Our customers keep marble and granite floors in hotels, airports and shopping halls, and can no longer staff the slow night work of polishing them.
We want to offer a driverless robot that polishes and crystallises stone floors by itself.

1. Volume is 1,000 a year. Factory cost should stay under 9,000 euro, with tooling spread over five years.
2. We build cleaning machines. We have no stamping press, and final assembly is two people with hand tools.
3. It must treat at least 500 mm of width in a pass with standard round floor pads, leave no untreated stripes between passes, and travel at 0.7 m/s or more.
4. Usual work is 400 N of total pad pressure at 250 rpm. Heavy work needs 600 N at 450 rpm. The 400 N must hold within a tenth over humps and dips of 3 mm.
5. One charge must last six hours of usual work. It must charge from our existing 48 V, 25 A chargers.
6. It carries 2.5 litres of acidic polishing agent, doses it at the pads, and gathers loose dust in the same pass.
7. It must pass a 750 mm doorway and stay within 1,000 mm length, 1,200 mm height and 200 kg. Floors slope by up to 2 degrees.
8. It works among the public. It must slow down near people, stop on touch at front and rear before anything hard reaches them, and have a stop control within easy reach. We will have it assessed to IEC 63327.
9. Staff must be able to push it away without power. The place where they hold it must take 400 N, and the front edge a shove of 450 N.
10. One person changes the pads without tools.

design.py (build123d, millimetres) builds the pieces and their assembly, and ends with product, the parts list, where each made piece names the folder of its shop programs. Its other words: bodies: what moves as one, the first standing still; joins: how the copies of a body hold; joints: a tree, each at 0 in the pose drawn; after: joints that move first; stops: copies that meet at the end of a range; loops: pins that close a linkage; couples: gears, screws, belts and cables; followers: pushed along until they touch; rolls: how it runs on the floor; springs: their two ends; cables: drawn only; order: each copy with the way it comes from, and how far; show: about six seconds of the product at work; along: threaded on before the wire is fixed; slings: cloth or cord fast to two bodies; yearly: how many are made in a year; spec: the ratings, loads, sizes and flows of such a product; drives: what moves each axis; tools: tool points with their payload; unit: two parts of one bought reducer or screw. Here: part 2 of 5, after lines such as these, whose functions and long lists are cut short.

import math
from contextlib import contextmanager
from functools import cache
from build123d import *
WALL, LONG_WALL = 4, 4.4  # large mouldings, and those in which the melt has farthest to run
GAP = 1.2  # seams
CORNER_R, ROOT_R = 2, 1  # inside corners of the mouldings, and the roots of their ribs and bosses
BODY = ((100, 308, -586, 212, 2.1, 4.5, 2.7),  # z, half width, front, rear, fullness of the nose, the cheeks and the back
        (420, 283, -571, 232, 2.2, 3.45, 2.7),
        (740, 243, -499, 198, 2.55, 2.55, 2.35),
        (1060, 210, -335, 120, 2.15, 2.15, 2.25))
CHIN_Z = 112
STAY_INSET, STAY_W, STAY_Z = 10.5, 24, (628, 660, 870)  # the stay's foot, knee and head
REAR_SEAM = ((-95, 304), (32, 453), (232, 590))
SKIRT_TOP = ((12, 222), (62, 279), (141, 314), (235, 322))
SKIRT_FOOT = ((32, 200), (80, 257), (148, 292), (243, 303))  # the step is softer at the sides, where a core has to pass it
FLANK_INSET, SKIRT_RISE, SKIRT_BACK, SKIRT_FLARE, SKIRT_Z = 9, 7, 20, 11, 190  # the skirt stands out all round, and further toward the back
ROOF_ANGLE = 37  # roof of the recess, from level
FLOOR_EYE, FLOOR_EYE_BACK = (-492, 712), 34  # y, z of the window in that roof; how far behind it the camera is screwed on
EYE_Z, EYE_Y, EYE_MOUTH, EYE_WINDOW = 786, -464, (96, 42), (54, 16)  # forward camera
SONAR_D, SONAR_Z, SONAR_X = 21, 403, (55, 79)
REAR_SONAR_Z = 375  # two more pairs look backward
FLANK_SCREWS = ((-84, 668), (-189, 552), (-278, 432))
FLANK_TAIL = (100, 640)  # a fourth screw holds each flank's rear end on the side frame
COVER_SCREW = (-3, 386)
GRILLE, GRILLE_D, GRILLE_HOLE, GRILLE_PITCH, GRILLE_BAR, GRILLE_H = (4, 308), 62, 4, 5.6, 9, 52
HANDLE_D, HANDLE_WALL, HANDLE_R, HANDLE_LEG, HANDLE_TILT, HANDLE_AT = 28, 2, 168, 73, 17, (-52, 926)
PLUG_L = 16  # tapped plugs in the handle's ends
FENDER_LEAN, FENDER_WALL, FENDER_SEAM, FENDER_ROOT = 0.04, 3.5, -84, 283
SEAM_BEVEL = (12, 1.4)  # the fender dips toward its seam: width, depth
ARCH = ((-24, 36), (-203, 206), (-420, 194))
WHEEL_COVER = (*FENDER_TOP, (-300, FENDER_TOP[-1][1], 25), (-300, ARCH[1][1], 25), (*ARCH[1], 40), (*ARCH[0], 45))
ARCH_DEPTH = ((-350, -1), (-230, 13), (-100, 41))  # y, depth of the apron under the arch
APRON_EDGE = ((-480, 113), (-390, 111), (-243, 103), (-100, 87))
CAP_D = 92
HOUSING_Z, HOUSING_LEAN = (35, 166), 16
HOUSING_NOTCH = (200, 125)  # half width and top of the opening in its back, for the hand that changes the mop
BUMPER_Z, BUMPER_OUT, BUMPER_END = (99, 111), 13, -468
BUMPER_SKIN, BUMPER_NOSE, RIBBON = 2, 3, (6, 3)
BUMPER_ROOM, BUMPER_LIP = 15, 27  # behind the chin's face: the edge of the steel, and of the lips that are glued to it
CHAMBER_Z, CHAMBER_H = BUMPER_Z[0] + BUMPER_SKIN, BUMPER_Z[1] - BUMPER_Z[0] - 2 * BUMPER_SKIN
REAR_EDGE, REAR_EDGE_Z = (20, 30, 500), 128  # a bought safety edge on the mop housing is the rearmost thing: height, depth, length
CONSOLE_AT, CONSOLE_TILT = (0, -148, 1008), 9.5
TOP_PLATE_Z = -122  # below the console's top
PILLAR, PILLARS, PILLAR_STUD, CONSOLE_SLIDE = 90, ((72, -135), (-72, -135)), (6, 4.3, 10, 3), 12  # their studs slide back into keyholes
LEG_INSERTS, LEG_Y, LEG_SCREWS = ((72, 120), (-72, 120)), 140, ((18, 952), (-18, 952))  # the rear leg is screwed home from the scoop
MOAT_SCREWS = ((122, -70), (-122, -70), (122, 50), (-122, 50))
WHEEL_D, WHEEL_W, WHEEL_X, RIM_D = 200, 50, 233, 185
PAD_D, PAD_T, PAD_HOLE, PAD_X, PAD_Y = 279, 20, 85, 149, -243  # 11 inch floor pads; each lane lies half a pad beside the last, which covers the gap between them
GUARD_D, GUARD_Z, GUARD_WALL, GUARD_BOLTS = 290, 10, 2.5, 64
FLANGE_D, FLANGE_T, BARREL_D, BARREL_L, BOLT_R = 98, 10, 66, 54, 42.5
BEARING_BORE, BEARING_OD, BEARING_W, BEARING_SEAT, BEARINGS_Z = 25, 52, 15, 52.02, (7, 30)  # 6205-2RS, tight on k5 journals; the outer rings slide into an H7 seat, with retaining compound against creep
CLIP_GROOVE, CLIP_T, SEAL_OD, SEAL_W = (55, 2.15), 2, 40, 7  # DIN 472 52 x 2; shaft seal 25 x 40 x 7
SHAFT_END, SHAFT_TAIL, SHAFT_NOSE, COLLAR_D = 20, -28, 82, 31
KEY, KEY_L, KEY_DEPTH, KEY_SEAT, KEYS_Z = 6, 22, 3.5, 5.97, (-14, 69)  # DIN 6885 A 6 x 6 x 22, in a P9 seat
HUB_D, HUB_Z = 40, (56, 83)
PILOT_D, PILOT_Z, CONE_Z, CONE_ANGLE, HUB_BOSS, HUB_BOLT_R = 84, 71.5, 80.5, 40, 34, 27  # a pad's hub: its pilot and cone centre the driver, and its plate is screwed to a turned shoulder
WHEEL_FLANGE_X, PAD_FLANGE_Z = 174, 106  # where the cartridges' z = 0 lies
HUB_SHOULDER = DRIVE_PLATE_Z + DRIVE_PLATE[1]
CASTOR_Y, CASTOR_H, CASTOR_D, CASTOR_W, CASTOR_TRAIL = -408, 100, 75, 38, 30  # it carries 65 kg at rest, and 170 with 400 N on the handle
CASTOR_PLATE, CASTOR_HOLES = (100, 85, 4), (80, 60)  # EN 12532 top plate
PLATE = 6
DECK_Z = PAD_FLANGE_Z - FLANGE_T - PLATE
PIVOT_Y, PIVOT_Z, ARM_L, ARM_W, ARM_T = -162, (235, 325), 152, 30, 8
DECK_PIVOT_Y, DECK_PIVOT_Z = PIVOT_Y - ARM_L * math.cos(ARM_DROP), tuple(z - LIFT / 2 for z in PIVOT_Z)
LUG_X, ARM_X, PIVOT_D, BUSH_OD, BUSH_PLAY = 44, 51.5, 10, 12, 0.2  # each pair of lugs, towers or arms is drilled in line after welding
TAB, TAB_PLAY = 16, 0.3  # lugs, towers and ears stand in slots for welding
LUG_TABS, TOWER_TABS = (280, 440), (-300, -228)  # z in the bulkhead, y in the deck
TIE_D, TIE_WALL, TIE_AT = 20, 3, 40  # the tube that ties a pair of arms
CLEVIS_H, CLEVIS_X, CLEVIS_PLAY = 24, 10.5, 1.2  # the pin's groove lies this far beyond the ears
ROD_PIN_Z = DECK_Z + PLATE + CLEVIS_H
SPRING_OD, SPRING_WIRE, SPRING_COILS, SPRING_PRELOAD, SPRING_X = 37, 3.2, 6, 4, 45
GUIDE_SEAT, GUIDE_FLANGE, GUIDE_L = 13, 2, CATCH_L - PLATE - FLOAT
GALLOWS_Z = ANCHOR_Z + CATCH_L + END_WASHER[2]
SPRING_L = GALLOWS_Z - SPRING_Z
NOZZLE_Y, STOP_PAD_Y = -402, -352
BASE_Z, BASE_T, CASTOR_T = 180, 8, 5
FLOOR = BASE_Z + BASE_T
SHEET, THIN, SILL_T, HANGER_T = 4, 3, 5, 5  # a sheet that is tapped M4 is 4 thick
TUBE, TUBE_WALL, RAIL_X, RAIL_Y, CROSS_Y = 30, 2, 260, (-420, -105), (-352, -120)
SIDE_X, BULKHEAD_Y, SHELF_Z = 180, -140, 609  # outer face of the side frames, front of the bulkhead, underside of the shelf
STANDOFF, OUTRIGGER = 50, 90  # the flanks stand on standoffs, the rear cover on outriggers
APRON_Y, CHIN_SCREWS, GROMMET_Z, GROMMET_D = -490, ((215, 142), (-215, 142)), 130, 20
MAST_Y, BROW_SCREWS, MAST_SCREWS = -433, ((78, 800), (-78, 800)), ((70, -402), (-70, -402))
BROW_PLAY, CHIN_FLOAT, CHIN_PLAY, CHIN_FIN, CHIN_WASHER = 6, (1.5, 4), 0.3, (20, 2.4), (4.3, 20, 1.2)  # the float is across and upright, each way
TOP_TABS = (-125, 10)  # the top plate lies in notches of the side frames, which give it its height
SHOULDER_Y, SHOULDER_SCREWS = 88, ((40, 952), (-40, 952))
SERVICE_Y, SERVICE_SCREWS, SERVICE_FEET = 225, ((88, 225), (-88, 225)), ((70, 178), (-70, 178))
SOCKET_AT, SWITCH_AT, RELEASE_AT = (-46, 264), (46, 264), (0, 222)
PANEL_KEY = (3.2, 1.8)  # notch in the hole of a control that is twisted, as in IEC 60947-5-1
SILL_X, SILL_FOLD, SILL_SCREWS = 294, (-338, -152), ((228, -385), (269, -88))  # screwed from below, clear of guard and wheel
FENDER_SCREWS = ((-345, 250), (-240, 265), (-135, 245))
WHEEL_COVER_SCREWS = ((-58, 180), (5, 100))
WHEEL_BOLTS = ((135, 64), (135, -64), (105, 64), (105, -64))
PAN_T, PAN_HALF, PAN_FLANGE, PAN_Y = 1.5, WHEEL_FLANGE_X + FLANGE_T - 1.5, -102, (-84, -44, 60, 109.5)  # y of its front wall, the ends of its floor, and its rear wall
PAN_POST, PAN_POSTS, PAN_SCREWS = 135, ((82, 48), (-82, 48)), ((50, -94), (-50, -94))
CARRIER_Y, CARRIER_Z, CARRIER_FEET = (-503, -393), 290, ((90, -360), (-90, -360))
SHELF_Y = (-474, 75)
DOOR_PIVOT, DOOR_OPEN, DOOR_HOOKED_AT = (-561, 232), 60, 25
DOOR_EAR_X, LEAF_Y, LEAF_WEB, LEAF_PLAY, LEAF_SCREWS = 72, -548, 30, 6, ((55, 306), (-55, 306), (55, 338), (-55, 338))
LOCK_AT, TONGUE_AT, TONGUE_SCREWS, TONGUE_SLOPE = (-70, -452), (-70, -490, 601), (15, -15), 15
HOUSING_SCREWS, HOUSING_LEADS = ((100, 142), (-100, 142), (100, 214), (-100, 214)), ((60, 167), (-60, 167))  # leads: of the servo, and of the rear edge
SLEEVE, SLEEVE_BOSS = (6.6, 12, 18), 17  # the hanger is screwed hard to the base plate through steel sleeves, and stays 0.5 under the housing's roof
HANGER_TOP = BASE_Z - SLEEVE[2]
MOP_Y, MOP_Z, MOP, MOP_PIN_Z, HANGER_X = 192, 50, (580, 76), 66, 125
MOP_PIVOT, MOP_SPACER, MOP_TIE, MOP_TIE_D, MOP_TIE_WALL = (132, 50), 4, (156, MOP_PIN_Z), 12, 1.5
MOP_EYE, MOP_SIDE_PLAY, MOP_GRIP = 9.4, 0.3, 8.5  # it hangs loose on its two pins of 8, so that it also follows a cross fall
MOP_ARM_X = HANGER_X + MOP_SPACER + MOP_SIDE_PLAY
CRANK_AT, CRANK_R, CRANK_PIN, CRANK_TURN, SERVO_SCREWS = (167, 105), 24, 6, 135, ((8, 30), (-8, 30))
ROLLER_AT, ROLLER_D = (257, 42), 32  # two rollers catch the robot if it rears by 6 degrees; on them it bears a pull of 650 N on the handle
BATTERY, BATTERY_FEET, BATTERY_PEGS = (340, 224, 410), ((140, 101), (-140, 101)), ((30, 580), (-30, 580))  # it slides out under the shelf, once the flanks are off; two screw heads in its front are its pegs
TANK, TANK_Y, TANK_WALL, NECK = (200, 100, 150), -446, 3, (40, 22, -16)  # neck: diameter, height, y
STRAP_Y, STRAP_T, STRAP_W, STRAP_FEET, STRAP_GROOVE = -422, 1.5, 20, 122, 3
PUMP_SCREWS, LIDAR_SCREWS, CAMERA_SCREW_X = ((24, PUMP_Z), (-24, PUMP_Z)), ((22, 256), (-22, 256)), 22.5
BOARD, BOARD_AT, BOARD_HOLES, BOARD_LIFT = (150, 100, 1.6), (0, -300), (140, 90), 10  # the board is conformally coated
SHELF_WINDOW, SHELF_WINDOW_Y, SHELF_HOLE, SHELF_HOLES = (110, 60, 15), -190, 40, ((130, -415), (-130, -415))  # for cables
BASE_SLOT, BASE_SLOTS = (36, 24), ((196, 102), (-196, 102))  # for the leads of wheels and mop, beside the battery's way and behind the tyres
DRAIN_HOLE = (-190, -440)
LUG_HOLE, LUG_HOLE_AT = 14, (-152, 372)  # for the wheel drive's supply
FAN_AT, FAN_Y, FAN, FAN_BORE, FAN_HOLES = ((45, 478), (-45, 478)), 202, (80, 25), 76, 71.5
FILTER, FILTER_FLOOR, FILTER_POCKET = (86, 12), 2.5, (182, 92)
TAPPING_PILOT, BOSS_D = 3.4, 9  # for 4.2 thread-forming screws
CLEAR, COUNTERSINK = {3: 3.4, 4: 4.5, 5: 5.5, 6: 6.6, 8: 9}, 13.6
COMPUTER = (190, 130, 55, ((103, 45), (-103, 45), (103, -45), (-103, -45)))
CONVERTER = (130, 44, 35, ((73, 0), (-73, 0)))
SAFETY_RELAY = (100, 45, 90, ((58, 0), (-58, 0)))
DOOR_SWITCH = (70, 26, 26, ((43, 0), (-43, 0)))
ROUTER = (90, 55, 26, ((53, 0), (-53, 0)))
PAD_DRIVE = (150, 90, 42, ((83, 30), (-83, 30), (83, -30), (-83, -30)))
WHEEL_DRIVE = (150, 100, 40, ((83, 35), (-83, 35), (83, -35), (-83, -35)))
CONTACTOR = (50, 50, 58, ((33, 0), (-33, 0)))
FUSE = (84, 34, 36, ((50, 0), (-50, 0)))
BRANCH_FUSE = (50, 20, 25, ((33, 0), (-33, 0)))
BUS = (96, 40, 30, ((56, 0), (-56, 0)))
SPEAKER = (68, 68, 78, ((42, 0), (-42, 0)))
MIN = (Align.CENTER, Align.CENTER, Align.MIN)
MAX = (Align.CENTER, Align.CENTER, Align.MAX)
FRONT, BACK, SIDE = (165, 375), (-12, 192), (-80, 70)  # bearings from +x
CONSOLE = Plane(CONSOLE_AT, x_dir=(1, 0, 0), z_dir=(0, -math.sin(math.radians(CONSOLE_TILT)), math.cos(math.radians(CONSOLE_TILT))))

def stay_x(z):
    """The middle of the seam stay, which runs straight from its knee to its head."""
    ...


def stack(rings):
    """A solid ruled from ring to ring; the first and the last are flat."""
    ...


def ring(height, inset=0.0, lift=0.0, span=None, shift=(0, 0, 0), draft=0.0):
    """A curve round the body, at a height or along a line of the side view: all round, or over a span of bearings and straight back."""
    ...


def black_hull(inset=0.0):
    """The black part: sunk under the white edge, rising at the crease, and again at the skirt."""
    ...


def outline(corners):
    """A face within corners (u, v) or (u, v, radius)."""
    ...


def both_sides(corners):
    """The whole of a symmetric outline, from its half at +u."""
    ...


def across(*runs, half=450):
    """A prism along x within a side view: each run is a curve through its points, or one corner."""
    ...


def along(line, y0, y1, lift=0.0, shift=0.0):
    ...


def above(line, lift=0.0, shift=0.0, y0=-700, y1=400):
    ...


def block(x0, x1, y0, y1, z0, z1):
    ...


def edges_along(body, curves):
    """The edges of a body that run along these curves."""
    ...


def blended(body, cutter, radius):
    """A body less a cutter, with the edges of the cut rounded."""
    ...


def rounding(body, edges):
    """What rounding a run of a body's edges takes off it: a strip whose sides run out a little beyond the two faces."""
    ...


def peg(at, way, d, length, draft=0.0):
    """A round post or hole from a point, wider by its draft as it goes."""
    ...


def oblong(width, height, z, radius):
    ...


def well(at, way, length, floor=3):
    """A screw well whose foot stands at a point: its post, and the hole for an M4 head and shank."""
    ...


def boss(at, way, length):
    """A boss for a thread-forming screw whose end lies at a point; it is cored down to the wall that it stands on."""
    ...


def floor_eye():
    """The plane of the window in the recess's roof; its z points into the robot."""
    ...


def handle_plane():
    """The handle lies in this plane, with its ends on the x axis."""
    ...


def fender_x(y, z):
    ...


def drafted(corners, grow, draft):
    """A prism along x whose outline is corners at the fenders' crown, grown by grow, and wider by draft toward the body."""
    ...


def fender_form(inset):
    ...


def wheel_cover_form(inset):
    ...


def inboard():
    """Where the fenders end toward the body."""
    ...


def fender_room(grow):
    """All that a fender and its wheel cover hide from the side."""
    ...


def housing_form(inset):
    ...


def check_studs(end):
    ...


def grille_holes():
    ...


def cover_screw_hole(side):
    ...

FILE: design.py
def filter_pocket(inset):
    width, height = FILTER_POCKET
    pocket = Solid.make_loft([Plane.XZ.offset(inset - FAN_Y - WALL - y) * outline(oblong(width + 2 * grow, height + 2 * grow, FAN_AT[0][1], 6 + grow)).outer_wire() for y, grow in ((0, inset), (60, inset + 3))])
    return pocket.fillet(CORNER_R + inset, pocket.faces().sort_by(Axis.Y)[0].edges())


def fan_screws():
    return [p for at in FAN_AT for p in grid(at, (FAN_HOLES, FAN_HOLES))]


def make_rear_cover():
    with BuildPart() as cover:
        add(blended(black_hull(0), filter_pocket(0), CORNER_R + WALL) & block(-400, 400, -150, 400, SKIRT_Z, 700))
        wells = [well((x, SERVICE_Y + SHEET, z), (0, 1, 0), 75) for x, z in SERVICE_SCREWS]
        y, z = COVER_SCREW
        pads = [block(x0, x0 + 30, y - 7, y + 60, z - 7, z + 7) for x0 in (SIDE_X + OUTRIGGER, -SIDE_X - OUTRIGGER - 30)]
        add(blended(black_hull(WALL), filter_pocket(WALL), CORNER_R).cut(*pads, *[post for post, _ in wells]), mode=Mode.SUBTRACT)
        add(above(REAR_SEAM, -GAP / 2, y0=-450), mode=Mode.SUBTRACT)
        add(fender_room(10), mode=Mode.SUBTRACT)
        step = [ring(SKIRT_TOP, span=BACK)[0], ring(SKIRT_FOOT, WALL - SKIRT_RISE, span=BACK, shift=(0, SKIRT_BACK, 0))[0]]  # the inside corners of the skirt's step
        fillet(edges_along(cover.part, step), 1.5 * CORNER_R)
        add([hole for _, hole in wells] + [cover_screw_hole(side) for side in (1, -1)], mode=Mode.SUBTRACT)
        for side in (1, -1):  # the speaker's grille, and its twin that airs the wheel drive
            with BuildSketch(Plane.YZ.offset(side * 255)):
                with Locations(*grille_holes()):
                    Circle(GRILLE_HOLE / 2)
            extrude(amount=side * 80, mode=Mode.SUBTRACT)
        with BuildSketch(Plane.XZ.offset(2 - FAN_Y)):  # charge socket, main switch, brake release, sonars and fans
            add(holes([SOCKET_AT, SWITCH_AT], 54) + holes([RELEASE_AT], 42) + holes(mirrored([(x, REAR_SONAR_Z) for x in SONAR_X]), SONAR_D))
            add(holes(FAN_AT, FAN_BORE) + holes(fan_screws(), CLEAR[4]))
        extrude(amount=-80, mode=Mode.SUBTRACT)
    return cover.part


def under_apron():
    """Below the fender's edge, as far back as the slope of the arch."""
    return across(along(APRON_EDGE, -520, -60), [(-60, -50)], [(-520, -50)]).cut(drafted(WHEEL_COVER, 0.8, 14))


def seam_bevel():
    width, depth = SEAM_BEVEL
    rows = ((FENDER_SEAM - 1.5 * width, -depth / 2), (FENDER_SEAM + width / 2, 1.5 * depth), (FENDER_SEAM + width / 2, -5))
    return Solid.make_loft([Wire.make_polygon([(fender_x(y, z) - sunk, y, z) for y, sunk in rows]) for z in (60, 320)])


@cache
def make_fender_left():
    with BuildPart() as fender:
        add(fender_form(0))
        posts = [boss((SILL_X, y, z), (1, 0, 0), 50) for y, z in FENDER_SCREWS]
        room = fender_form(FENDER_WALL)
        crown = max(room.faces(), key=lambda face: face.area * face.normal_at().X)
        arch = [edge for edge in crown.edges() if ARCH_DEPTH[1][0] < edge.center().Y < FENDER_SEAM and edge.center().Z < ARCH[1][1] + 10]  # where its step is deeper than the wall
        add(room.cut(rounding(room, arch), *posts), mode=Mode.SUBTRACT)
        add(block(0, 400, FENDER_SEAM - GAP / 3, 200, -50, 400), mode=Mode.SUBTRACT)
        add(under_apron(), mode=Mode.SUBTRACT)
        add(seam_bevel(), mode=Mode.SUBTRACT)
        add(inboard().cut(*posts), mode=Mode.SUBTRACT)
    return fender.part


def make_fender_right():
    with BuildPart() as fender:
        add(make_fender_left().mirror(Plane.YZ))
    return fender.part


@cache
def make_wheel_cover_left():
    with BuildPart() as cover:
        add(wheel_cover_form(0))
        posts = [boss((SILL_X, y, z), (1, 0, 0), 50) for y, z in WHEEL_COVER_SCREWS]
        add(wheel_cover_form(FENDER_WALL).cut(*posts), mode=Mode.SUBTRACT)
        add(block(0, 400, -600, FENDER_SEAM + GAP / 3, -50, 400), mode=Mode.SUBTRACT)
        add(inboard().cut(*posts), mode=Mode.SUBTRACT)
        face = Plane((fender_x(0, WHEEL_D / 2), 0, WHEEL_D / 2), z_dir=(1, fender_x(-0.5, 0) - fender_x(0.5, 0), FENDER_LEAN))
        groove = outline([(CAP_D / 2 - 3.5, 2), (CAP_D / 2 + 3.5, 2), (CAP_D / 2 + 0.7, -1.8), (CAP_D / 2 - 0.7, -1.8)])  # round the hub cap
        revolve(face.location * (Plane.XZ * groove), Axis(face.origin, face.z_dir), mode=Mode.SUBTRACT)
    return cover.part


def make_wheel_cover_right():
    with BuildPart() as cover:
        add(make_wheel_cover_left().mirror(Plane.YZ))
    return cover.part


def housing_notch(grow=0.0):  # with a small one in its top for the rear edge's lead
    (half, top), x, lead = HOUSING_NOTCH, HOUSING_LEADS[1][0], REAR_EDGE_Z + REAR_EDGE[0] / 2 + 3
    small = [(x + 4 + grow, top + grow), (x + 3 + grow, lead + grow, 2), (x - 3 - grow, lead + grow, 2), (x - 4 - grow, top + grow)]
    corners = both_sides([(half + grow, 0), (half - 10 + grow, top + grow, 15 + grow)])
    return Solid.extrude(Plane.XZ.offset(-MOP_Y) * outline([*corners[:2], *small, *corners[2:]]), (0, 200, 0))


def make_mop_housing():
    with BuildPart() as housing:
        add(housing_form(0))
        add(block(-400, 400, 0, 400, 0, HOUSING_Z[0]), mode=Mode.SUBTRACT)
        add(housing_form(FENDER_WALL), mode=Mode.SUBTRACT)
        add(housing_notch(), mode=Mode.SUBTRACT)
        add([peg((x, y, BASE_Z), (0, 0, -1), SLEEVE_BOSS, BASE_Z - HOUSING_Z[1] + 1, 1) for x, y in HOUSING_SCREWS])
        top = max(housing.faces(), key=lambda face: face.area * face.normal_at().Z)
        fillet([edge for wire in top.inner_wires() for edge in wire.edges()], ROOT_R)
        add([peg((x, y, BASE_Z), (0, 0, -1), d, 22) for places, d in ((HOUSING_SCREWS, SLEEVE[1] - 0.1), (HOUSING_LEADS, 12)) for x, y in places], mode=Mode.SUBTRACT)
    return housing.part


def round_the_chin(rows, span):
    """A solid through rows of height and inset from the chin's face."""
    return stack([[Pos(0, 0, z - CHIN_Z) * edge for edge in ring(CHIN_Z, inset, span=span)] for z, inset in rows])


def make_bumper():
    z0, z1 = BUMPER_Z
    outside = ((z0, 5 - BUMPER_OUT), (z0 + 1.5, 1.5 - BUMPER_OUT), (z0 + 4, -BUMPER_OUT), (z1 - 4, -BUMPER_OUT), (z1 - 1.5, 1.5 - BUMPER_OUT), (z1, 5 - BUMPER_OUT))
    with BuildPart() as bumper:
        add(round_the_chin(outside, FRONT))
        add(chin_plan(BUMPER_LIP, z0 - 1, 20), mode=Mode.SUBTRACT)
        add(chin_plan(BUMPER_NOSE - BUMPER_OUT, CHAMBER_Z, CHAMBER_H), mode=Mode.SUBTRACT)
        with BuildSketch(Plane.XY.offset(z0 - 1)):
            add(outline(both_sides([(340, -700), (340, BUMPER_END - 50), (292, BUMPER_END, 14), (200, BUMPER_END)])))
        extrude(amount=20, mode=Mode.INTERSECT)
    return bumper.part


def chin_plan(inset, z, height):
    return Solid.extrude(Face(Pos(0, 0, z - CHIN_Z) * Wire(ring(CHIN_Z, inset, span=(160, 380)))), (0, 0, height))


def chin_band(outer, inner, height):
    """A strip that follows the chin between two insets, as far back as the bumper's carrier."""
    return chin_plan(outer, 0, height).cut(chin_plan(inner, -1, height + 2), block(-400, 400, BUMPER_END - 6, 0, -1, height + 1))


def make_handle():
    with BuildPart() as handle:
        with BuildLine():
            Line((HANDLE_R, 0), (HANDLE_R, HANDLE_LEG))
            CenterArc((0, HANDLE_LEG), HANDLE_R, 0, 180)
            Line((-HANDLE_R, HANDLE_LEG), (-HANDLE_R, 0))
        with BuildSketch(Plane.XZ):
            with Locations((HANDLE_R, 0)):
                Circle(HANDLE_D / 2)
                Circle(HANDLE_D / 2 - HANDLE_WALL, mode=Mode.SUBTRACT)
        sweep()
    return handle.part


# ================================================================ frame
def seat(at, way, x_dir=None):
    """A place whose z points along way."""
    return (Plane(at, x_dir=x_dir, z_dir=way) if x_dir else Plane(at, z_dir=way)).location


def holes(places, d):
    """Round holes in the sketch at hand; a tapped one is drawn at its thread's diameter."""
    return [Face(Wire.make_circle(d / 2, Plane((*p[:2], 0)))) for p in places]


def keyed_hole(at, d, way=1):
    """A panel hole with a key notch."""
    width, depth = PANEL_KEY
    return holes([at], d)[0].fuse(Pos(at[0], at[1] + way * d / 2) * outline(oblong(width, 2 * depth, 0, 0))).clean()


def tab(at, depth):
    """The corners of a tab on an edge, as (along the edge, out of it)."""
    return [(at - TAB / 2, 0), (at - TAB / 2, depth), (at + TAB / 2, depth), (at + TAB / 2, 0)]


def tab_slots(x, places):
    """Slots for the tabs of two plates whose inner faces lie at x and -x."""
    return [Pos(side * (x + PLATE / 2), 0) * outline(oblong(PLATE + TAB_PLAY, TAB + TAB_PLAY, v, 0)) for side in (1, -1) for v in places]


def strip(line, t, r):
    """The section of a sheet that is bent along a middle line, with inside radius r."""
    sides = ([], [])
    for k, p in enumerate(line):
        ways = [math.atan2(b[1] - a[1], b[0] - a[0]) for a, b in zip(line[max(k - 1, 0):], line[max(k - 1, 0) + 1:k + 2])]
        turn = (ways[-1] - ways[0] + math.pi) % (2 * math.pi) - math.pi
        for side, out in zip((1, -1), sides):
            reach, way = side * t / 2 / math.cos(turn / 2), ways[0] + turn / 2
            out.append((p[0] - reach * math.sin(way), p[1] + reach * math.cos(way), (r + t * (side * turn < 0)) * (len(ways) > 1)))
    return outline(sides[1] + sides[0][::-1])


def in_side_view(local):
    p = CONSOLE.from_local_coords(local)
    return p.Y, p.Z


def on_top_plate(y, lift):
    """y and z of a point that lies so far over the top plate's upper face."""
    y0, z0 = in_side_view((0, 0, TOP_PLATE_Z + lift))
    return y, z0 + (y - y0) * math.tan(math.radians(CONSOLE_TILT))


H = SHEET / 2
SHELF_TOP = SHELF_Z + SHEET
LEAF_X = DOOR_EAR_X + PLATE + 0.5
EYE_BACK = [floor_eye().from_local_coords((0, v, FLOOR_EYE_BACK + H)) for v in (-13, 0)]
EYE_KNEE = EYE_BACK[1].Z - (MAST_Y - H - EYE_BACK[1].Y) * math.tan(math.radians(ROOF_ANGLE))
TANK_TOP, STRAP_X = CARRIER_Z + TANK[2], TANK[0] / 2 - STRAP_GROOVE + STRAP_T / 2 + 0.5
# Bent sheets: the plane of the section, its middle line, thickness, inside radius
BENT = {
    "wheel_bracket": (Plane.XZ, ((WHEEL_FLANGE_X + FLANGE_T + PLATE / 2, 42), (WHEEL_FLANGE_X + FLANGE_T + PLATE / 2, BASE_Z - PLATE / 2), (90, BASE_Z - PLATE / 2)), PLATE, 8),
    "castor_bracket": (Plane.XZ, ((-66, BASE_Z), (-66, CASTOR_H + CASTOR_T / 2), (66, CASTOR_H + CASTOR_T / 2), (66, BASE_Z)), CASTOR_T, 6),
    "sill": (Plane.XZ, ((215, FLOOR + SILL_T / 2), (SILL_X - SILL_T / 2, FLOOR + SILL_T / 2), (SILL_X - SILL_T / 2, 285)), SILL_T, SILL_T),
    "shelf": (Plane.YZ, ((SHELF_Y[1], SHELF_Z + H), (SHELF_Y[0] + H, SHELF_Z + H), (SHELF_Y[0] + H, 648)), SHEET, SHEET),
    "top_plate": (Plane.YZ, (in_side_view((0, -190, TOP_PLATE_Z - H)), on_top_plate(SHOULDER_Y - H, -H), (SHOULDER_Y - H, 964)), SHEET, SHEET),
    "console_leg": (Plane.YZ, (*(in_side_view((0, y, z)) for y, z in ((LEG_Y - 30, TOP_PLATE_Z + PILLAR - H), (LEG_Y, TOP_PLATE_Z + PILLAR - H), (LEG_Y, TOP_PLATE_Z + H))),
                               on_top_plate(SHOULDER_Y - SHEET - H, H), (SHOULDER_Y - SHEET - H, 964)), SHEET, SHEET),
    "door_leaf": (Plane.XY, tuple((side * (LEAF_X + THIN / 2), y) for side, run in ((-1, 1), (1, -1)) for y in (LEAF_Y + LEAF_WEB, LEAF_Y + THIN / 2)[::run]), THIN, THIN),
    "carrier": (Plane.YZ, ((-345, FLOOR + H), (CARRIER_Y[1] + H, FLOOR + H), (CARRIER_Y[1] + H, CARRIER_Z - H), (CARRIER_Y[0] + H, CARRIER_Z - H), (CARRIER_Y[0] + H, 228)), SHEET, SHEET),
    "mast": (Plane.YZ, ((-388, SHELF_TOP + H), (MAST_Y + H, SHELF_TOP + H), (MAST_Y + H, 814)), SHEET, SHEET),
    "eye_bracket": (Plane.YZ, ((MAST_Y - H, 675), (MAST_Y - H, EYE_KNEE), (EYE_BACK[0].Y, EYE_BACK[0].Z)), SHEET, SHEET),
    "service_panel": (Plane.YZ, ((163, FLOOR + H), (SERVICE_Y + H, FLOOR + H), (SERVICE_Y + H, 294)), SHEET, SHEET),
    "mop_hanger": (Plane.XZ, tuple((side * (HANGER_X - HANGER_T / 2), z) for side, run in ((-1, 1), (1, -1)) for z in (ROLLER_AT[1] - 12, HANGER_TOP - HANGER_T / 2)[::run]), HANGER_T, HANGER_T),
    "outrigger": (Plane.XZ, ((0, -20), (OUTRIGGER - H, -20), (OUTRIGGER - H, 8)), SHEET, SHEET),
    "seam_stay": (Plane.XZ, ((SIDE_X, STAY_Z[0]), (SIDE_X + 25, STAY_Z[0]), *((stay_x(z), z) for z in STAY_Z[1:]), (SIDE_X, STAY_Z[2])), THIN, THIN),
    "belly_pan": (Plane.YZ, ((PAN_FLANGE, BASE_Z - PAN_T / 2), (PAN_Y[0], BASE_Z - PAN_T / 2), (PAN_Y[0], 110), *((y, BASE_Z - PAN_POST - PAN_T / 2) for y in PAN_Y[1:3]), (PAN_Y[3], 80), (PAN_Y[3], HOUSING_Z[1])), PAN_T, 2),
    "tank_strap": (Plane.XZ, tuple((side * x, z + STRAP_T / 2) for side, run in ((-1, 1), (1, -1)) for x, z in ((STRAP_FEET + 11, CARRIER_Z), (STRAP_X, CARRIER_Z), (STRAP_X, TANK_TOP - STRAP_GROOVE))[::run]), STRAP_T, 2),
}


def bent(name, start, end):
    """A bent sheet between two coordinates across its section."""
    plane, line, t, r = BENT[name]
    way = Vector(*map(abs, plane.z_dir))
    return Solid.extrude(Pos(way * start) * (plane * strip(line, t, r)), way * (end - start))


def drill(places, d, way, depth=8):
    """Holes through a sheet, round points of its face."""
    return [peg(Vector(*p) - Vector(*way) * depth, way, d, 2 * depth) for p in places]


X, Y, Z = (1, 0, 0), (0, 1, 0), (0, 0, 1)
LEFT = lambda y, z, x_dir=Y: seat((SIDE_X, y, z), X, x_dir)
ON_SHELF = lambda x, y, x_dir=X: seat((x, y, SHELF_TOP), Z, x_dir)
UNITS = {  # cased units and their places
    "Computer": (COMPUTER, [ON_SHELF(0, -58)]),
    "Converter": (CONVERTER, [ON_SHELF(0, 46, (-1, 0, 0))]),
    "Safety relay": (SAFETY_RELAY, [ON_SHELF(-151, -305, Y)]),
    "Door switch": (DOOR_SWITCH, [seat((*LOCK_AT, SHELF_Z), (0, 0, -1), X)]),
    "Router": (ROUTER, [ON_SHELF(138, -305, (0, -1, 0))]),
    "Pad drive": (PAD_DRIVE, [seat((side * 122, BULKHEAD_Y, 474), (0, -1, 0), (0, 0, -side)) for side in (1, -1)]),
    "Wheel drive": (WHEEL_DRIVE, [seat((-SIDE_X, -40, 270), (-1, 0, 0), Y)]),
    "Contactor": (CONTACTOR, [LEFT(-88, 290)]),
    "Fuse": (FUSE, [LEFT(65, 400, Z)]),  # both fuses lie behind the rear cover
    "Branch fuse": (BRANCH_FUSE, [LEFT(65, 270, Z)]),
    "Bus block": (BUS, [LEFT(-85, 440, Z)]),
    "Speaker": (SPEAKER, [LEFT(*GRILLE, Z)]),
}


def unit_screws(*names, lift=0):
    return [place * Pos(x, y, lift) for name in names for place in UNITS[name][1] for x, y in UNITS[name][0][3]]


def mirrored(places):
    return [(side * p[0], *p[1:]) for side in (1, -1) for p in places]


def grid(at, pitch):
    return [(at[0] + i * pitch[0] / 2, at[1] + j * pitch[1] / 2) for i in (1, -1) for j in (1, -1)]


def circle_of(r, count, start=0, at=(0, 0)):
    return [(at[0] + r * math.cos(math.radians(start + 360 * k / count)), at[1] + r * math.sin(math.radians(start + 360 * k / count))) for k in range(count)]

def make_base_plate():
    with BuildPart() as plate:
        with BuildSketch():
            add(outline(both_sides([(215, APRON_Y - THIN / 2, 8), (278, -425, 20), (278, -77, 6), (198, -77, 8), (198, 72, 6), (218, 80, 6), (218, 130, 15), (115, 150, 15), (115, SERVICE_Y + SHEET, 8)])))
            with Locations((0, PAD_Y - 8)):  # the motors, towers and actuator pass here
                RectangleRounded(420, 164, 14, mode=Mode.SUBTRACT)
            add(holes(mirrored([(PAD_X, NOZZLE_Y)]), 44) + holes([(0, -470)], 24) + holes([DRAIN_HOLE], 12.5), mode=Mode.SUBTRACT)  # dosing tubes, bumper lead, drain
            with Locations(*BASE_SLOTS):
                SlotOverall(*BASE_SLOT, rotation=90, mode=Mode.SUBTRACT)
            add(holes(BATTERY_FEET, 8) + holes(mirrored(SILL_SCREWS), CLEAR[6]), mode=Mode.SUBTRACT)
            add(holes(mirrored(WHEEL_BOLTS) + [*CARRIER_FEET, *SERVICE_FEET, *HOUSING_SCREWS], 6) + holes(PAN_POSTS + PAN_SCREWS, 5), mode=Mode.SUBTRACT)
        extrude(amount=BASE_T)
    return plate.part


def square_tube(length):
    with BuildPart() as tube:
        with BuildSketch():
            RectangleRounded(TUBE, TUBE, 2 * TUBE_WALL)
            RectangleRounded(TUBE - 2 * TUBE_WALL, TUBE - 2 * TUBE_WALL, TUBE_WALL, mode=Mode.SUBTRACT)
        extrude(amount=length)
    return tube.part


def make_rail():
    return square_tube(RAIL_Y[1] - RAIL_Y[0])


def make_cross_tube():
    return square_tube(2 * RAIL_X - TUBE)


def make_side_frame():
    ear = [handle_plane().from_local_coords((0, -PLATE, v)) for v in (-20, 17)]
    with BuildPart() as frame:
        with BuildSketch():  # y, z
            add(outline([(BULKHEAD_Y, FLOOR), (92, FLOOR), (92, 570, 40), (FLANK_TAIL[0] + 10, FLANK_TAIL[1] - 20, 20), (FLANK_TAIL[0] + 10, FLANK_TAIL[1] + 12, 12), (-45, 850, 30), (ear[0].Y, ear[0].Z), (ear[1].Y, ear[1].Z), (-78, ear[1].Z - 4, 4),
                         (*in_side_view((0, 35, TOP_PLATE_Z)), 4), (*in_side_view((0, -150, TOP_PLATE_Z)), 4), (-298, 700, 50), (-298, 412, 12), (BULKHEAD_Y, 380, 10)]))
            add(outline([(-255, 645, 15), (-115, 645, 15), (-115, 700, 15), (-45, 700, 15), (-100, 845, 15), (-250, 825, 15)]), mode=Mode.SUBTRACT)
            add(outline([(-262, 450, 12), (-160, 430, 12), (-160, 525, 12), (-215, 525, 12), (-215, 585, 12), (-270, 585, 12)]), mode=Mode.SUBTRACT)
            add([outline([in_side_view((0, at + u, v)) for u, v, _ in oblong(TAB + TAB_PLAY, 2 * SHEET, TOP_PLATE_Z, 0)]) for at in TOP_TABS], mode=Mode.SUBTRACT)
            add(holes([*FLANK_SCREWS, FLANK_TAIL], 4), mode=Mode.SUBTRACT)
            add(holes([(p.position.Y, p.position.Z) for p in unit_screws("Wheel drive", "Contactor", "Fuse", "Branch fuse", "Bus block", "Speaker")], 4), mode=Mode.SUBTRACT)
        extrude(amount=SHEET)
    return frame.part


def make_outrigger():
    """Its root is x = 0, and its screw lies on the x axis."""
    with BuildPart() as outrigger:
        add(bent("outrigger", -25, 25))
        with BuildSketch(Plane.XY.offset(-30)):
            Polygon((0, -25), (OUTRIGGER - 20, -10), (OUTRIGGER + 5, -10), (OUTRIGGER + 5, 10), (OUTRIGGER - 20, 10), (0, 25), align=None)
        extrude(amount=50, mode=Mode.INTERSECT)
        add(drill([(OUTRIGGER, 0, 0)], 4, X), mode=Mode.SUBTRACT)
    return outrigger.part


def make_seam_stay():
    with BuildPart() as stay:
        add(bent("seam_stay", -STAY_W / 2, STAY_W / 2))
    return stay.part


def make_bulkhead():
    with BuildPart() as bulkhead:
        with BuildSketch():  # x, z
            add(outline(both_sides([(SIDE_X - SHEET, FLOOR), (SIDE_X - SHEET, SHELF_Z)])))
            add(holes([(p.position.X, p.position.Z) for p in unit_screws("Pad drive")], 4), mode=Mode.SUBTRACT)
            add(holes(BATTERY_PEGS, 10.8) + tab_slots(LUG_X, LUG_TABS), mode=Mode.SUBTRACT)
        extrude(amount=SHEET)
    return bulkhead.part


def make_shelf():
    half = SIDE_X - SHEET
    with BuildPart() as shelf:
        add(bent("shelf", -half, half))
        with BuildSketch(Plane.XY.offset(SHELF_Z)):
            add(outline(both_sides([(150, -500), (150, -450), (half, -400), (half, 100)])))
        extrude(amount=60, mode=Mode.INTERSECT)
        with BuildSketch(Plane.XY.offset(SHELF_Z)):
            add(holes(SHELF_HOLES, SHELF_HOLE))
            with Locations((0, SHELF_WINDOW_Y)):
                RectangleRounded(*SHELF_WINDOW)
            add(holes([tuple(p.position) for p in unit_screws("Computer", "Converter", "Safety relay", "Router", "Door switch")], 4))
            add(holes(grid(BOARD_AT, BOARD_HOLES), 3) + holes(MAST_SCREWS, CLEAR[6]))
        extrude(amount=SHEET, mode=Mode.SUBTRACT)
        add(drill(check_studs(0), 5, Y), mode=Mode.SUBTRACT)
    return shelf.part


def make_top_plate():
    half = SIDE_X - SHEET
    tabs = [(half + v, u) for at in TOP_TABS for u, v in tab(at, SHEET - 0.5)]
    with BuildPart() as plate:
        add(bent("top_plate", -SIDE_X, SIDE_X))
        with BuildSketch(CONSOLE.offset(TOP_PLATE_Z - 10)):
            add(outline(both_sides([(110, -200), (half, -150), *tabs, (half, 35), (138, 62), (138, 85), (95, 150), (56, 195), (56, 300)])))
        extrude(amount=80, mode=Mode.INTERSECT)
        with BuildSketch(CONSOLE.offset(TOP_PLATE_Z - 5)):
            with Locations((0, 0)):
                RectangleRounded(170, 220, 25)
            add(holes([(x, y - CONSOLE_SLIDE) for x, y in PILLARS], PILLAR_STUD[2] + 1.5) + holes(MOAT_SCREWS, 4))
            with Locations([(x, y - CONSOLE_SLIDE / 2 + 0.5) for x, y in PILLARS]):
                SlotCenterToCenter(CONSOLE_SLIDE + 1, PILLAR_STUD[0] + 0.4, rotation=90)
        extrude(amount=8, mode=Mode.SUBTRACT)
        add(drill([(x, SHOULDER_Y, z) for x, z in SHOULDER_SCREWS], 4, Y) + drill([(x, SHOULDER_Y, z) for x, z in LEG_SCREWS], CLEAR[4], Y), mode=Mode.SUBTRACT)
    return plate.part


def make_console_leg():
    with BuildPart() as leg:
        add(bent("console_leg", -84, 84))
        with BuildSketch(CONSOLE.offset(TOP_PLATE_Z - 10)):
            add(outline(both_sides([(84, 100), (84, LEG_Y + 12), (32, 195), (32, 300)])))
        extrude(amount=120, mode=Mode.INTERSECT)
        with BuildSketch(Plane(CONSOLE.from_local_coords((0, LEG_Y, TOP_PLATE_Z + PILLAR / 2)), x_dir=X, z_dir=CONSOLE.y_dir)):  # for the stop button's lead
            RectangleRounded(130, 54, 12)
        extrude(amount=SHEET, both=True, mode=Mode.SUBTRACT)
        add(drill([CONSOLE.from_local_coords((x, y, TOP_PLATE_Z + PILLAR)) for x, y in LEG_INSERTS], CLEAR[5], CONSOLE.z_dir), mode=Mode.SUBTRACT)
        add(drill([(x, SHOULDER_Y - SHEET, z) for x, z in LEG_SCREWS], 4, Y), mode=Mode.SUBTRACT)
    return leg.part


def make_handle_lug():
    with BuildPart() as lug:
        with BuildSketch():
            RectangleRounded(36, 34, 3)
            Circle(CLEAR[8] / 2, mode=Mode.SUBTRACT)
        extrude(amount=PLATE)
    return lug.part


def make_handle_plug():
    with BuildPart() as plug:
        Cylinder(HANDLE_D / 2 - HANDLE_WALL - 0.1, PLUG_L, align=MIN)
        chamfer(plug.edges().filter_by(GeomType.CIRCLE), 1)
        Hole(4, 20)
    return plug.part


def make_apron():
    x, z = CHIN_SCREWS[0]
    with BuildPart() as apron:
        with BuildSketch():  # x, z
            add(outline(both_sides([(195, CHAMBER_Z + CHAMBER_H), (x + 13, z - 16, 6), (x + 13, z + 16, 6), (x - 5, z + 24), (x - 5, BASE_Z)])))
            add(holes([(0, GROMMET_Z)], GROMMET_D), mode=Mode.SUBTRACT)
            with Locations(*CHIN_SCREWS):
                RectangleRounded(*(BOSS_D + 0.2 + 2 * way for way in CHIN_FLOAT), BOSS_D / 2, mode=Mode.SUBTRACT)
        extrude(amount=THIN)
    return apron.part


def make_bumper_carrier():
    with BuildPart() as carrier:
        add(chin_plan(BUMPER_ROOM, 0, CHAMBER_H))
        with BuildSketch():
            add(outline(both_sides([(190, APRON_Y + 8), (205, BUMPER_END - 6), (400, BUMPER_END - 6), (400, 0)])))
            with Locations((0, BODY[0][2])):  # notch for the switch strip's lead
                Rectangle(10, 100)
        extrude(amount=CHAMBER_H, mode=Mode.SUBTRACT)
    return carrier.part


def make_wheel_bracket():
    with BuildPart() as bracket:
        add(bent("wheel_bracket", -80, 80))
        with BuildSketch(Plane.YZ.offset(80)):
            add(outline(both_sides([(40, 42, 14), (80, 110, 20), (80, 200)])))
            add(holes([(0, WHEEL_D / 2)], BARREL_D + 0.3) + holes(circle_of(BOLT_R, 4, 45, (0, WHEEL_D / 2)), CLEAR[6]), mode=Mode.SUBTRACT)
        extrude(amount=120, mode=Mode.INTERSECT)
        add(drill([(x, y, BASE_Z) for x, y in WHEEL_BOLTS], CLEAR[6], Z), mode=Mode.SUBTRACT)
    return bracket.part


def make_belly_pan():
    with BuildPart() as pan:
        add(bent("belly_pan", -PAN_HALF, PAN_HALF))
        add(drill([(*p, BASE_Z) for p in PAN_SCREWS] + [(*p, BASE_Z - PAN_POST) for p in PAN_POSTS], CLEAR[5], Z), mode=Mode.SUBTRACT)
    return pan.part


def make_castor_bracket():
    with BuildPart() as bracket:
        add(bent("castor_bracket", CASTOR_Y - 44, CROSS_Y[0] - TUBE / 2))
        add(drill([(x, y, CASTOR_H) for x, y in grid((0, CASTOR_Y), CASTOR_HOLES)], CLEAR[8], Z), mode=Mode.SUBTRACT)
    return bracket.part


@cache
def make_sill_left():
    (y0, y1), (front, rear), inner = SILL_FOLD, [y for _, y in SILL_SCREWS], BENT["sill"][1][0][0]
    web = FLOOR + 2 * SILL_T + 3
    with BuildPart() as sill:
        add(bent("sill", y0, y1))
        with BuildSketch(Plane.YZ.offset(SILL_X - SILL_T)):
            add(outline([(-362, web, 4), (y1 + 8, web, 3), (rear + 17, FLOOR + 1, 5), (rear + 17, 160, 10), (-14, 82, 10), (22, 82, 10), (22, 140, 15), (y1 + 12, 285, 15), (y0 - 2, 285), (-362, 262, 10)]))
        extrude(amount=SILL_T)
        add(drill([(SILL_X, y, z) for y, z in FENDER_SCREWS + WHEEL_COVER_SCREWS], CLEAR[4], X), mode=Mode.SUBTRACT)
        with BuildSketch(Plane.XY.offset(FLOOR)):  # the foot reaches out to its screws
            add(outline([(inner, front - 12, 5), (inner + 28, front - 12, 5), (280, y0), (280, rear + 11, 5), (255, rear + 11, 5), (inner, y1)]))
        extrude(amount=SILL_T)
        add(drill([(x, y, FLOOR) for x, y in SILL_SCREWS], 6, Z), mode=Mode.SUBTRACT)
    return sill.part


def make_sill_right():
    with BuildPart() as sill:
        add(make_sill_left().mirror(Plane.YZ))
    return sill.part


def make_carrier():
    with BuildPart() as carrier:
        add(bent("carrier", -150, 150))
        add(drill([(x, y, FLOOR) for x, y in CARRIER_FEET], CLEAR[6], Z), mode=Mode.SUBTRACT)
        add(drill([(x, CARRIER_Y[0], z) for x, z in LIDAR_SCREWS] + [(x, CARRIER_Y[1], z) for x, z in PUMP_SCREWS], CLEAR[4], Y), mode=Mode.SUBTRACT)
        add(drill([(x, CARRIER_Y[1], z) for x, z in LIDAR_SCREWS], 16, Y), mode=Mode.SUBTRACT)  # for the driver
        add(drill([(x, STRAP_Y, CARRIER_Z) for x in (STRAP_FEET, -STRAP_FEET)], 4, Z), mode=Mode.SUBTRACT)
        add([block(side * PAD_X - 26, side * PAD_X + 26, -400, -340, FLOOR, 250) for side in (1, -1)], mode=Mode.SUBTRACT)  # the dosing tubes rise here
    return carrier.part


def make_door_ear():
    y, z = DOOR_PIVOT
    with BuildPart() as ear:
        with BuildSketch():  # y, z
            add(outline([(CARRIER_Y[0], z), (CARRIER_Y[0], z + 45), (y - 10, z + 8, 10), (y - 10, z - 10, 10), (y + 20, z - 10, 10)]))
            add(holes([DOOR_PIVOT], 8), mode=Mode.SUBTRACT)
        extrude(amount=PLATE)
    return ear.part


def make_door_leaf():
    """A bar across the door, and at each end a web with a hook."""
    low, top = LEAF_SCREWS[0][1] - 10, LEAF_SCREWS[-1][1] + 10
    fold, foot, back = LEAF_Y + 2 * THIN + 2 - DOOR_PIVOT[0], low - DOOR_PIVOT[1], LEAF_Y + LEAF_WEB - DOOR_PIVOT[0]
    with BuildPart() as leaf:
        add(bent("door_leaf", low, top))
        for x in (LEAF_X, -LEAF_X - THIN):
            with BuildSketch(Plane.YZ.offset(x)):
                with Locations(DOOR_PIVOT):
                    add(outline([(-11, -6, 2), (13, -6, 2), (back, 50, 6), (back, foot), (fold, foot), (fold, foot - 4), (-3, 50, 8), (-11, 20, 20)]))
                with Locations((DOOR_PIVOT[0], DOOR_PIVOT[1] - 10)):
                    SlotCenterToCenter(20, PIVOT_D + 0.2, rotation=90, mode=Mode.SUBTRACT)
            extrude(amount=THIN)
        with BuildSketch(Plane.XZ.offset(-LEAF_Y)):  # the door is set to the shell's opening
            with Locations(*LEAF_SCREWS):
                SlotCenterToCenter(LEAF_PLAY, CLEAR[5], rotation=90)
        extrude(amount=-THIN, mode=Mode.SUBTRACT)
    return leaf.part


def make_mast():
    with BuildPart() as mast:
        add(bent("mast", -92, 92))
        add(drill([(x, y, SHELF_TOP) for x, y in MAST_SCREWS], CLEAR[6], Z), mode=Mode.SUBTRACT)
        add(drill(mirrored([(CAMERA_SCREW_X, MAST_Y, EYE_Z)]), CLEAR[3], Y), mode=Mode.SUBTRACT)
        with BuildSketch(Plane.XZ.offset(-MAST_Y)):  # for the driver and the leads
            with Locations((0, 750)):
                RectangleRounded(130, 44, 12)
            with Locations(*BROW_SCREWS):
                SlotCenterToCenter(BROW_PLAY, CLEAR[4] + 0.7, rotation=90)
        extrude(amount=-SHEET, mode=Mode.SUBTRACT)
    return mast.part


def make_eye_bracket():
    with BuildPart() as bracket:
        add(bent("eye_bracket", -36, 36))
        add(drill([floor_eye().from_local_coords((x, 0, FLOOR_EYE_BACK)) for x in (CAMERA_SCREW_X, -CAMERA_SCREW_X)], CLEAR[3], floor_eye().z_dir), mode=Mode.SUBTRACT)
    return bracket.part


def make_service_panel():
    with BuildPart() as panel:
        add(bent("service_panel", -104, 104))
        add(drill([(x, y, FLOOR) for x, y in SERVICE_FEET], CLEAR[6], Z), mode=Mode.SUBTRACT)
        add(drill([(x, SERVICE_Y, z) for x, z in SERVICE_SCREWS], 4, Y), mode=Mode.SUBTRACT)
        with BuildSketch(Plane.XZ.offset(-SERVICE_Y)):
            add([keyed_hole(at, d, -1) for at, d in ((SOCKET_AT, 30.4), (SWITCH_AT, 30.4), (RELEASE_AT, 22.3))])
        extrude(amount=-SHEET, mode=Mode.SUBTRACT)
    return panel.part


def make_mop_hanger():
    """Each leg is an arch over the mop: the arm pivots on its front foot, and a roller runs on the rear one."""
    (y0, z0), (y1, z1), top = MOP_PIVOT, ROLLER_AT, HANGER_TOP
    front, rear, arch = HOUSING_SCREWS[0][1] - 14, HOUSING_SCREWS[-1][1] + 14, MOP_PIN_Z + 19
    with BuildPart() as hanger:
        add(bent("mop_hanger", y0 - 12, y1 + 12))
        with BuildSketch(Plane.YZ):
            add(outline([(y0 - 12, z0 - 12, 11.5), (y0 + 12, z0 - 12, 11.5), (y0 + 12, arch, 4), (y1 - 40, arch, 15), (y1 - 12, z1 + 18, 10), (y1 - 12, z1 - 12, 11.5), (y1 + 12, z1 - 12, 11.5), (y1 + 12, z1 + 25, 20),
                         (rear, top - 18), (rear, top), (front, top), (front, top - 18), (y0 - 12, z0 + 15, 20)]))
            add(holes([MOP_PIVOT, ROLLER_AT], 8), mode=Mode.SUBTRACT)
        extrude(amount=HANGER_X, both=True, mode=Mode.INTERSECT)
        with BuildSketch(Plane.YZ.offset(HANGER_X)):  # the servo slides up into the left leg
            with Locations((CRANK_AT[0], CRANK_AT[1] - 15)):
                SlotCenterToCenter(30, 12.4, rotation=90)
            add(holes([(CRANK_AT[0] + dy, CRANK_AT[1] + dz) for dy, dz in SERVO_SCREWS], CLEAR[4]))
        extrude(amount=-HANGER_T, mode=Mode.SUBTRACT)
        add(drill([(x, y, top) for x, y in HOUSING_SCREWS], CLEAR[6], Z) + drill([(x, y, top) for x, y in HOUSING_LEADS], 24, Z), mode=Mode.SUBTRACT)
    return hanger.part


def make_mop_arm():
    """It trails from its pivot, and the crank pushes on the back of its upright lever."""
    (y, z), lever = MOP_PIVOT, CRANK_AT[0] - CRANK_R - CRANK_PIN / 2
    with BuildPart() as arm:
        with BuildSketch():  # y, z
            add(outline([(y - 10, z - 10, 10), (y + 11, z - 10, 9), (y + 14, MOP_PIN_Z - 10, 3), (MOP_Y + 9, MOP_PIN_Z - 9, 8.5), (MOP_Y + 9, MOP_PIN_Z + 9, 8.5), (lever, MOP_PIN_Z + 11, 10),
                         (lever, CRANK_AT[1] + 17, 4), (lever - 10, CRANK_AT[1] + 17, 4)]))
            add(holes([MOP_PIVOT], PIVOT_D + 0.25) + holes([(MOP_Y, MOP_PIN_Z)], 8.3), mode=Mode.SUBTRACT)
        extrude(amount=HANGER_T)
    return arm.part


def make_mop_tie():
    with BuildPart() as tie:
        with BuildSketch():
            Circle(MOP_TIE_D / 2)
            Circle(MOP_TIE_D / 2 - MOP_TIE_WALL, mode=Mode.SUBTRACT)
        extrude(amount=2 * MOP_ARM_X)
    return tie.part


def make_mop_plate():
    with BuildPart() as plate:
        with BuildSketch():
            RectangleRounded(*MOP, 8)
        extrude(amount=THIN)
    return plate.part


def make_mop_ear():
    low = MOP_PIN_Z - MOP_Z - THIN
    with BuildPart() as ear:
        with BuildSketch():
            add(outline(both_sides([(20, 0), (9, low + 10, 8)])))
            add(holes([(0, low)], MOP_EYE), mode=Mode.SUBTRACT)
        extrude(amount=THIN)
    return ear.part


def make_tank():
    length, width, height = TANK
    with BuildPart() as tank:
        for inset, mode in ((0, Mode.ADD), (TANK_WALL, Mode.SUBTRACT)):
            add(tank_form(inset), mode=mode)
        with Locations((0, NECK[2], height + NECK[1])):
            Hole(12.5, TANK_WALL + 1)
    return tank.part


def tank_form(inset):
    length, width, height = TANK
    with BuildPart() as form:
        with Locations((0, 0, inset)):
            Box(length - 2 * inset, width - 2 * inset, height - 2 * inset, align=MIN)
        fillet(form.edges(), 10 - inset)
        with BuildPart(mode=Mode.PRIVATE) as waist:  # groove for the strap
            for y, depth in ((-120, -1), (-19, -1), (-STRAP_W / 2 - 0.2, STRAP_GROOVE), (STRAP_W / 2 + 0.2, STRAP_GROOVE), (19, -1), (60, -1)):
                with BuildSketch(Plane.XZ.offset(TANK_Y - STRAP_Y - y)):
                    with Locations((0, -depth - inset)):
                        RectangleRounded(length - 2 * (depth + inset), 2 * height, 10 - depth - inset)
            loft(ruled=True)
        add(waist.part, mode=Mode.INTERSECT)
        r, top = NECK[0] / 2 - inset, height - inset
        neck = turned([(0, top - 5), (r + 6 + 0.6 * inset, top - 5), (r + 6 + 0.6 * inset, top - 1), (r, top + 5 + 0.6 * inset), (r, top + NECK[1], 6 - inset), (0, top + NECK[1])])
        add(Pos(0, NECK[2]) * revolve(neck, Axis.Z, mode=Mode.PRIVATE))
    return form.part


def make_tank_strap():
    with BuildPart() as strap:
        add(bent("tank_strap", STRAP_Y - STRAP_W / 2, STRAP_Y + STRAP_W / 2))
        add(drill([(x, STRAP_Y, CARRIER_Z) for x in (STRAP_FEET, -STRAP_FEET)], CLEAR[4], Z), mode=Mode.SUBTRACT)
    return strap.part


def make_control_board():
    with BuildPart() as board:
        with BuildSketch():
            Rectangle(*BOARD[:2])
            with GridLocations(*BOARD_HOLES, 2, 2):
                Circle(1.6, mode=Mode.SUBTRACT)
        extrude(amount=BOARD[2])
    return board.part


# ================================================================ deck and lift
def make_deck_plate():
    with BuildPart() as plate:
        with BuildSketch():
            add(outline(both_sides([(PAD_X - 40, -328, 10), (PAD_X - 16, NOZZLE_Y - 16, 12), (PAD_X + 16, NOZZLE_Y - 16, 12), (PAD_X + 40, -320, 20), (PAD_X + 76, -290, 30), (PAD_X + 76, PAD_Y + 76, 60)])))
            for x in (PAD_X, -PAD_X):
                add(holes([(x, PAD_Y)], BARREL_D + 0.3) + holes(circle_of(BOLT_R, 4, 45, (x, PAD_Y)), CLEAR[6]), mode=Mode.SUBTRACT)
                add(holes(circle_of(GUARD_BOLTS, 4, 0, (x, PAD_Y)), 5) + holes([(x, NOZZLE_Y)], 12.3), mode=Mode.SUBTRACT)
            add(tab_slots(LUG_X, TOWER_TABS) + tab_slots(CLEVIS_X, [PAD_Y]), mode=Mode.SUBTRACT)
        extrude(amount=PLATE)
    return plate.part


def make_tower():
    foot, y = DECK_Z + PLATE, DECK_PIVOT_Y
    tabs = [(u, foot - v) for at in TOWER_TABS for u, v in tab(at, PLATE - 1)]
    with BuildPart() as tower:
        with BuildSketch():  # y, z
            add(outline([(y - 14, foot), *tabs, (PAD_Y + 35, foot), (PAD_Y + 35, foot + 15, 5), (y + 34, DECK_PIVOT_Z[0], 20), (y + 14, DECK_PIVOT_Z[1] + 14, 12), (y - 14, DECK_PIVOT_Z[1] + 14, 12)]))
            add(holes([(y, z) for z in DECK_PIVOT_Z], 8), mode=Mode.SUBTRACT)
            add(holes([(PAD_Y, ROD_PIN_Z)], 18), mode=Mode.SUBTRACT)  # the actuator's pin goes in here
        extrude(amount=PLATE)
    return tower.part


def make_lift_lug():
    tabs = [(BULKHEAD_Y + v, u) for at in LUG_TABS for u, v in tab(at, SHEET - 0.5)]
    with BuildPart() as lug:
        with BuildSketch():  # y, z
            add(outline([(BULKHEAD_Y, FLOOR), *tabs, (BULKHEAD_Y, GALLOWS_Z), (PAD_Y + 28, GALLOWS_Z), (PAD_Y + 28, GALLOWS_Z - 25, 10), (PIVOT_Y - 15, PIVOT_Z[1] + 35, 30), (PIVOT_Y - 15, PIVOT_Z[0] - 20, 10), (PIVOT_Y - 3, FLOOR)]))
            add(holes([(PIVOT_Y, z) for z in PIVOT_Z], 8) + holes([LUG_HOLE_AT], LUG_HOLE), mode=Mode.SUBTRACT)
        extrude(amount=PLATE)
    return lug.part


def make_gallows():
    with BuildPart() as gallows:
        with BuildSketch():
            add(outline(both_sides([(SPRING_X + 24, PAD_Y - 24, 20), (SPRING_X + 24, PAD_Y + 30, 20), (LUG_X + PLATE + 8, BULKHEAD_Y)])))
            add(holes(mirrored([(SPRING_X, PAD_Y)]), 8), mode=Mode.SUBTRACT)
        extrude(amount=PLATE)
    return gallows.part


def make_anchor():
    with BuildPart() as anchor:
        with BuildSketch():
            SlotCenterToCenter(2 * SPRING_X, SPRING_OD + 7)
            add(holes(mirrored([(SPRING_X, 0)]), GUIDE_SEAT) + tab_slots(CLEVIS_X, [0]), mode=Mode.SUBTRACT)
        extrude(amount=PLATE)
    return anchor.part


GUIDE_BORE, GUIDE_BOSS, GUIDE_RIM, GUIDE_SPIGOT = PIVOT_D + 0.2, SPRING_OD / 2 - SPRING_WIRE - 0.8, SPRING_OD / 2 + 1, GUIDE_SEAT / 2 + 0.04
GUIDE = ((GUIDE_BOSS - 1, GUIDE_L), (GUIDE_BOSS, GUIDE_L - 1), (GUIDE_BOSS, GUIDE_FLANGE), (GUIDE_RIM, GUIDE_FLANGE), (GUIDE_RIM, 0), (GUIDE_SPIGOT, 0), (GUIDE_SPIGOT, 1 - PLATE), (GUIDE_SPIGOT - 0.5, 0.5 - PLATE))


def make_spring_guide():
    """It seats the spring, slides on the catch screw, and ends the float before the spring is solid."""
    with BuildPart() as guide:
        revolve(turned([(GUIDE_BORE / 2, GUIDE[0][1]), *GUIDE, (GUIDE_BORE / 2, GUIDE[-1][1])]), Axis.Z)
    return guide.part


def make_deck_spring():
    return washer(SPRING_OD - 2 * SPRING_WIRE, SPRING_OD, SPRING_L)


def make_clevis_ear():
    with BuildPart() as ear:
        with BuildSketch():  # the pin is the origin
            add(outline([*[(u, -CLEVIS_H - v) for u, v in tab(0, PLATE - 1)], *both_sides([(16, -CLEVIS_H), (9, 11, 8)])]))
            Circle(6.4 / 2, mode=Mode.SUBTRACT)
        extrude(amount=PLATE)
    return ear.part


def make_arm():
    with BuildPart() as arm:
        with BuildSketch():  # the frame's pivot is the origin
            with Locations((ARM_L / 2, 0)):
                SlotCenterToCenter(ARM_L, ARM_W)
            add(holes([(0, 0), (ARM_L, 0)], BUSH_OD), mode=Mode.SUBTRACT)
        extrude(amount=ARM_T)
    return arm.part


def make_arm_tie():
    with BuildPart() as tie:
        with BuildSketch():
            Circle(TIE_D / 2)
            Circle(TIE_D / 2 - TIE_WALL, mode=Mode.SUBTRACT)
        extrude(amount=2 * ARM_X)
    return tie.part


# ================================================================ bearing cartridge, wheels and heads
def turned(profile):
    """The half section (radius, z) of a round piece, on the XZ plane."""
    return Plane.XZ * outline(profile)


HOUSING_OUTSIDE = ((FLANGE_D / 2 - 0.5, 0), (FLANGE_D / 2, 0.5), (FLANGE_D / 2, FLANGE_T - 0.5), (FLANGE_D / 2 - 0.5, FLANGE_T), (BARREL_D / 2, FLANGE_T), (BARREL_D / 2, BARREL_L - 1), (BARREL_D / 2 - 1, BARREL_L))
BORE_END = BEARINGS_Z[1] + BEARING_W
HOUSING_INSIDE = ((BEARING_SEAT / 2 + 0.8, 0), (BEARING_SEAT / 2, 0.8), (BEARING_SEAT / 2, BORE_END), (23, BORE_END), (23, BORE_END + 1), (SEAL_OD / 2, BORE_END + 1), (SEAL_OD / 2, BARREL_L - 0.8), (SEAL_OD / 2 + 0.8, BARREL_L))
JOURNAL, END = (BEARING_BORE + 0.01) / 2, (SHAFT_END - 0.03) / 2
SHAFT = ((END - 1, SHAFT_TAIL), (END, SHAFT_TAIL + 1), (END, 4), (JOURNAL - 1, 4), (JOURNAL, 5), (JOURNAL, BEARINGS_Z[0] + BEARING_W), (COLLAR_D / 2, BEARINGS_Z[0] + BEARING_W), (COLLAR_D / 2, BEARINGS_Z[1]), (JOURNAL, BEARINGS_Z[1]),
         (JOURNAL, HUB_Z[0] - 0.6), (JOURNAL - 0.6, HUB_Z[0]), (END, HUB_Z[0]), (END, SHAFT_NOSE - 1), (END - 1, SHAFT_NOSE))
SHAFT_THREAD = 18


@cache
def make_bearing_housing():
    with BuildPart() as housing:
        revolve(turned([*HOUSING_OUTSIDE, *HOUSING_INSIDE[::-1]]), Axis.Z)
        with Locations((0, 0, BEARINGS_Z[0])):
            Cylinder(CLIP_GROOVE[0] / 2, CLIP_GROOVE[1], align=MAX, mode=Mode.SUBTRACT)
        with Locations((0, 0, FLANGE_T)), PolarLocations(BOLT_R, 4, 45):
            Hole(CLEAR[6] / 2, FLANGE_T)
    return housing.part


@cache
def make_shaft():
    with BuildPart() as shaft:
        revolve(turned([(0, SHAFT_TAIL), *SHAFT, (0, SHAFT_NOSE)]), Axis.Z)
        revolve(turned([(0, SHAFT_NOSE), (4, SHAFT_NOSE), (4, SHAFT_NOSE - SHAFT_THREAD), (3.4, SHAFT_NOSE - SHAFT_THREAD), (3.4, SHAFT_NOSE - SHAFT_THREAD - 4), (0, SHAFT_NOSE - SHAFT_THREAD - 6)]), Axis.Z, mode=Mode.SUBTRACT)
        with BuildSketch(Plane.YZ.offset(SHAFT_END / 2 - KEY_DEPTH)):
            with Locations([(0, z) for z in KEYS_Z]):
                SlotOverall(KEY_L + 0.1, KEY_SEAT, rotation=90)
        extrude(amount=KEY, mode=Mode.SUBTRACT)
    return shaft.part


KEYWAY_TO = 12.8


def keyed_bore(z0, z1):
    """A 20 H7 bore with a DIN 6885 keyway."""
    return peg((0, 0, z0), Z, SHAFT_END, z1 - z0).fuse(block(0, KEYWAY_TO, -KEY / 2 - 0.02, KEY / 2 + 0.02, z0, z1))


def lead_ins(z0, z1):
    return [Solid.make_cone(SHAFT_END / 2 + 0.5, SHAFT_END / 2, 0.5, Plane((0, 0, z), z_dir=(0, 0, way))) for z, way in ((z0, 1), (z1, -1))]


CONE_TIP = PILOT_D / 2 - (CONE_Z - PILOT_Z) * math.tan(math.radians(CONE_ANGLE))
HUB_BACK = ((HUB_D / 2 - 0.6, HUB_Z[0]), (HUB_D / 2 - 0.1, HUB_Z[0] + 0.5), (HUB_D / 2 - 0.1, HUB_SHOULDER), (PILOT_D / 2 - 0.5, HUB_SHOULDER), (PILOT_D / 2, HUB_SHOULDER + 0.5), (PILOT_D / 2, PILOT_Z))
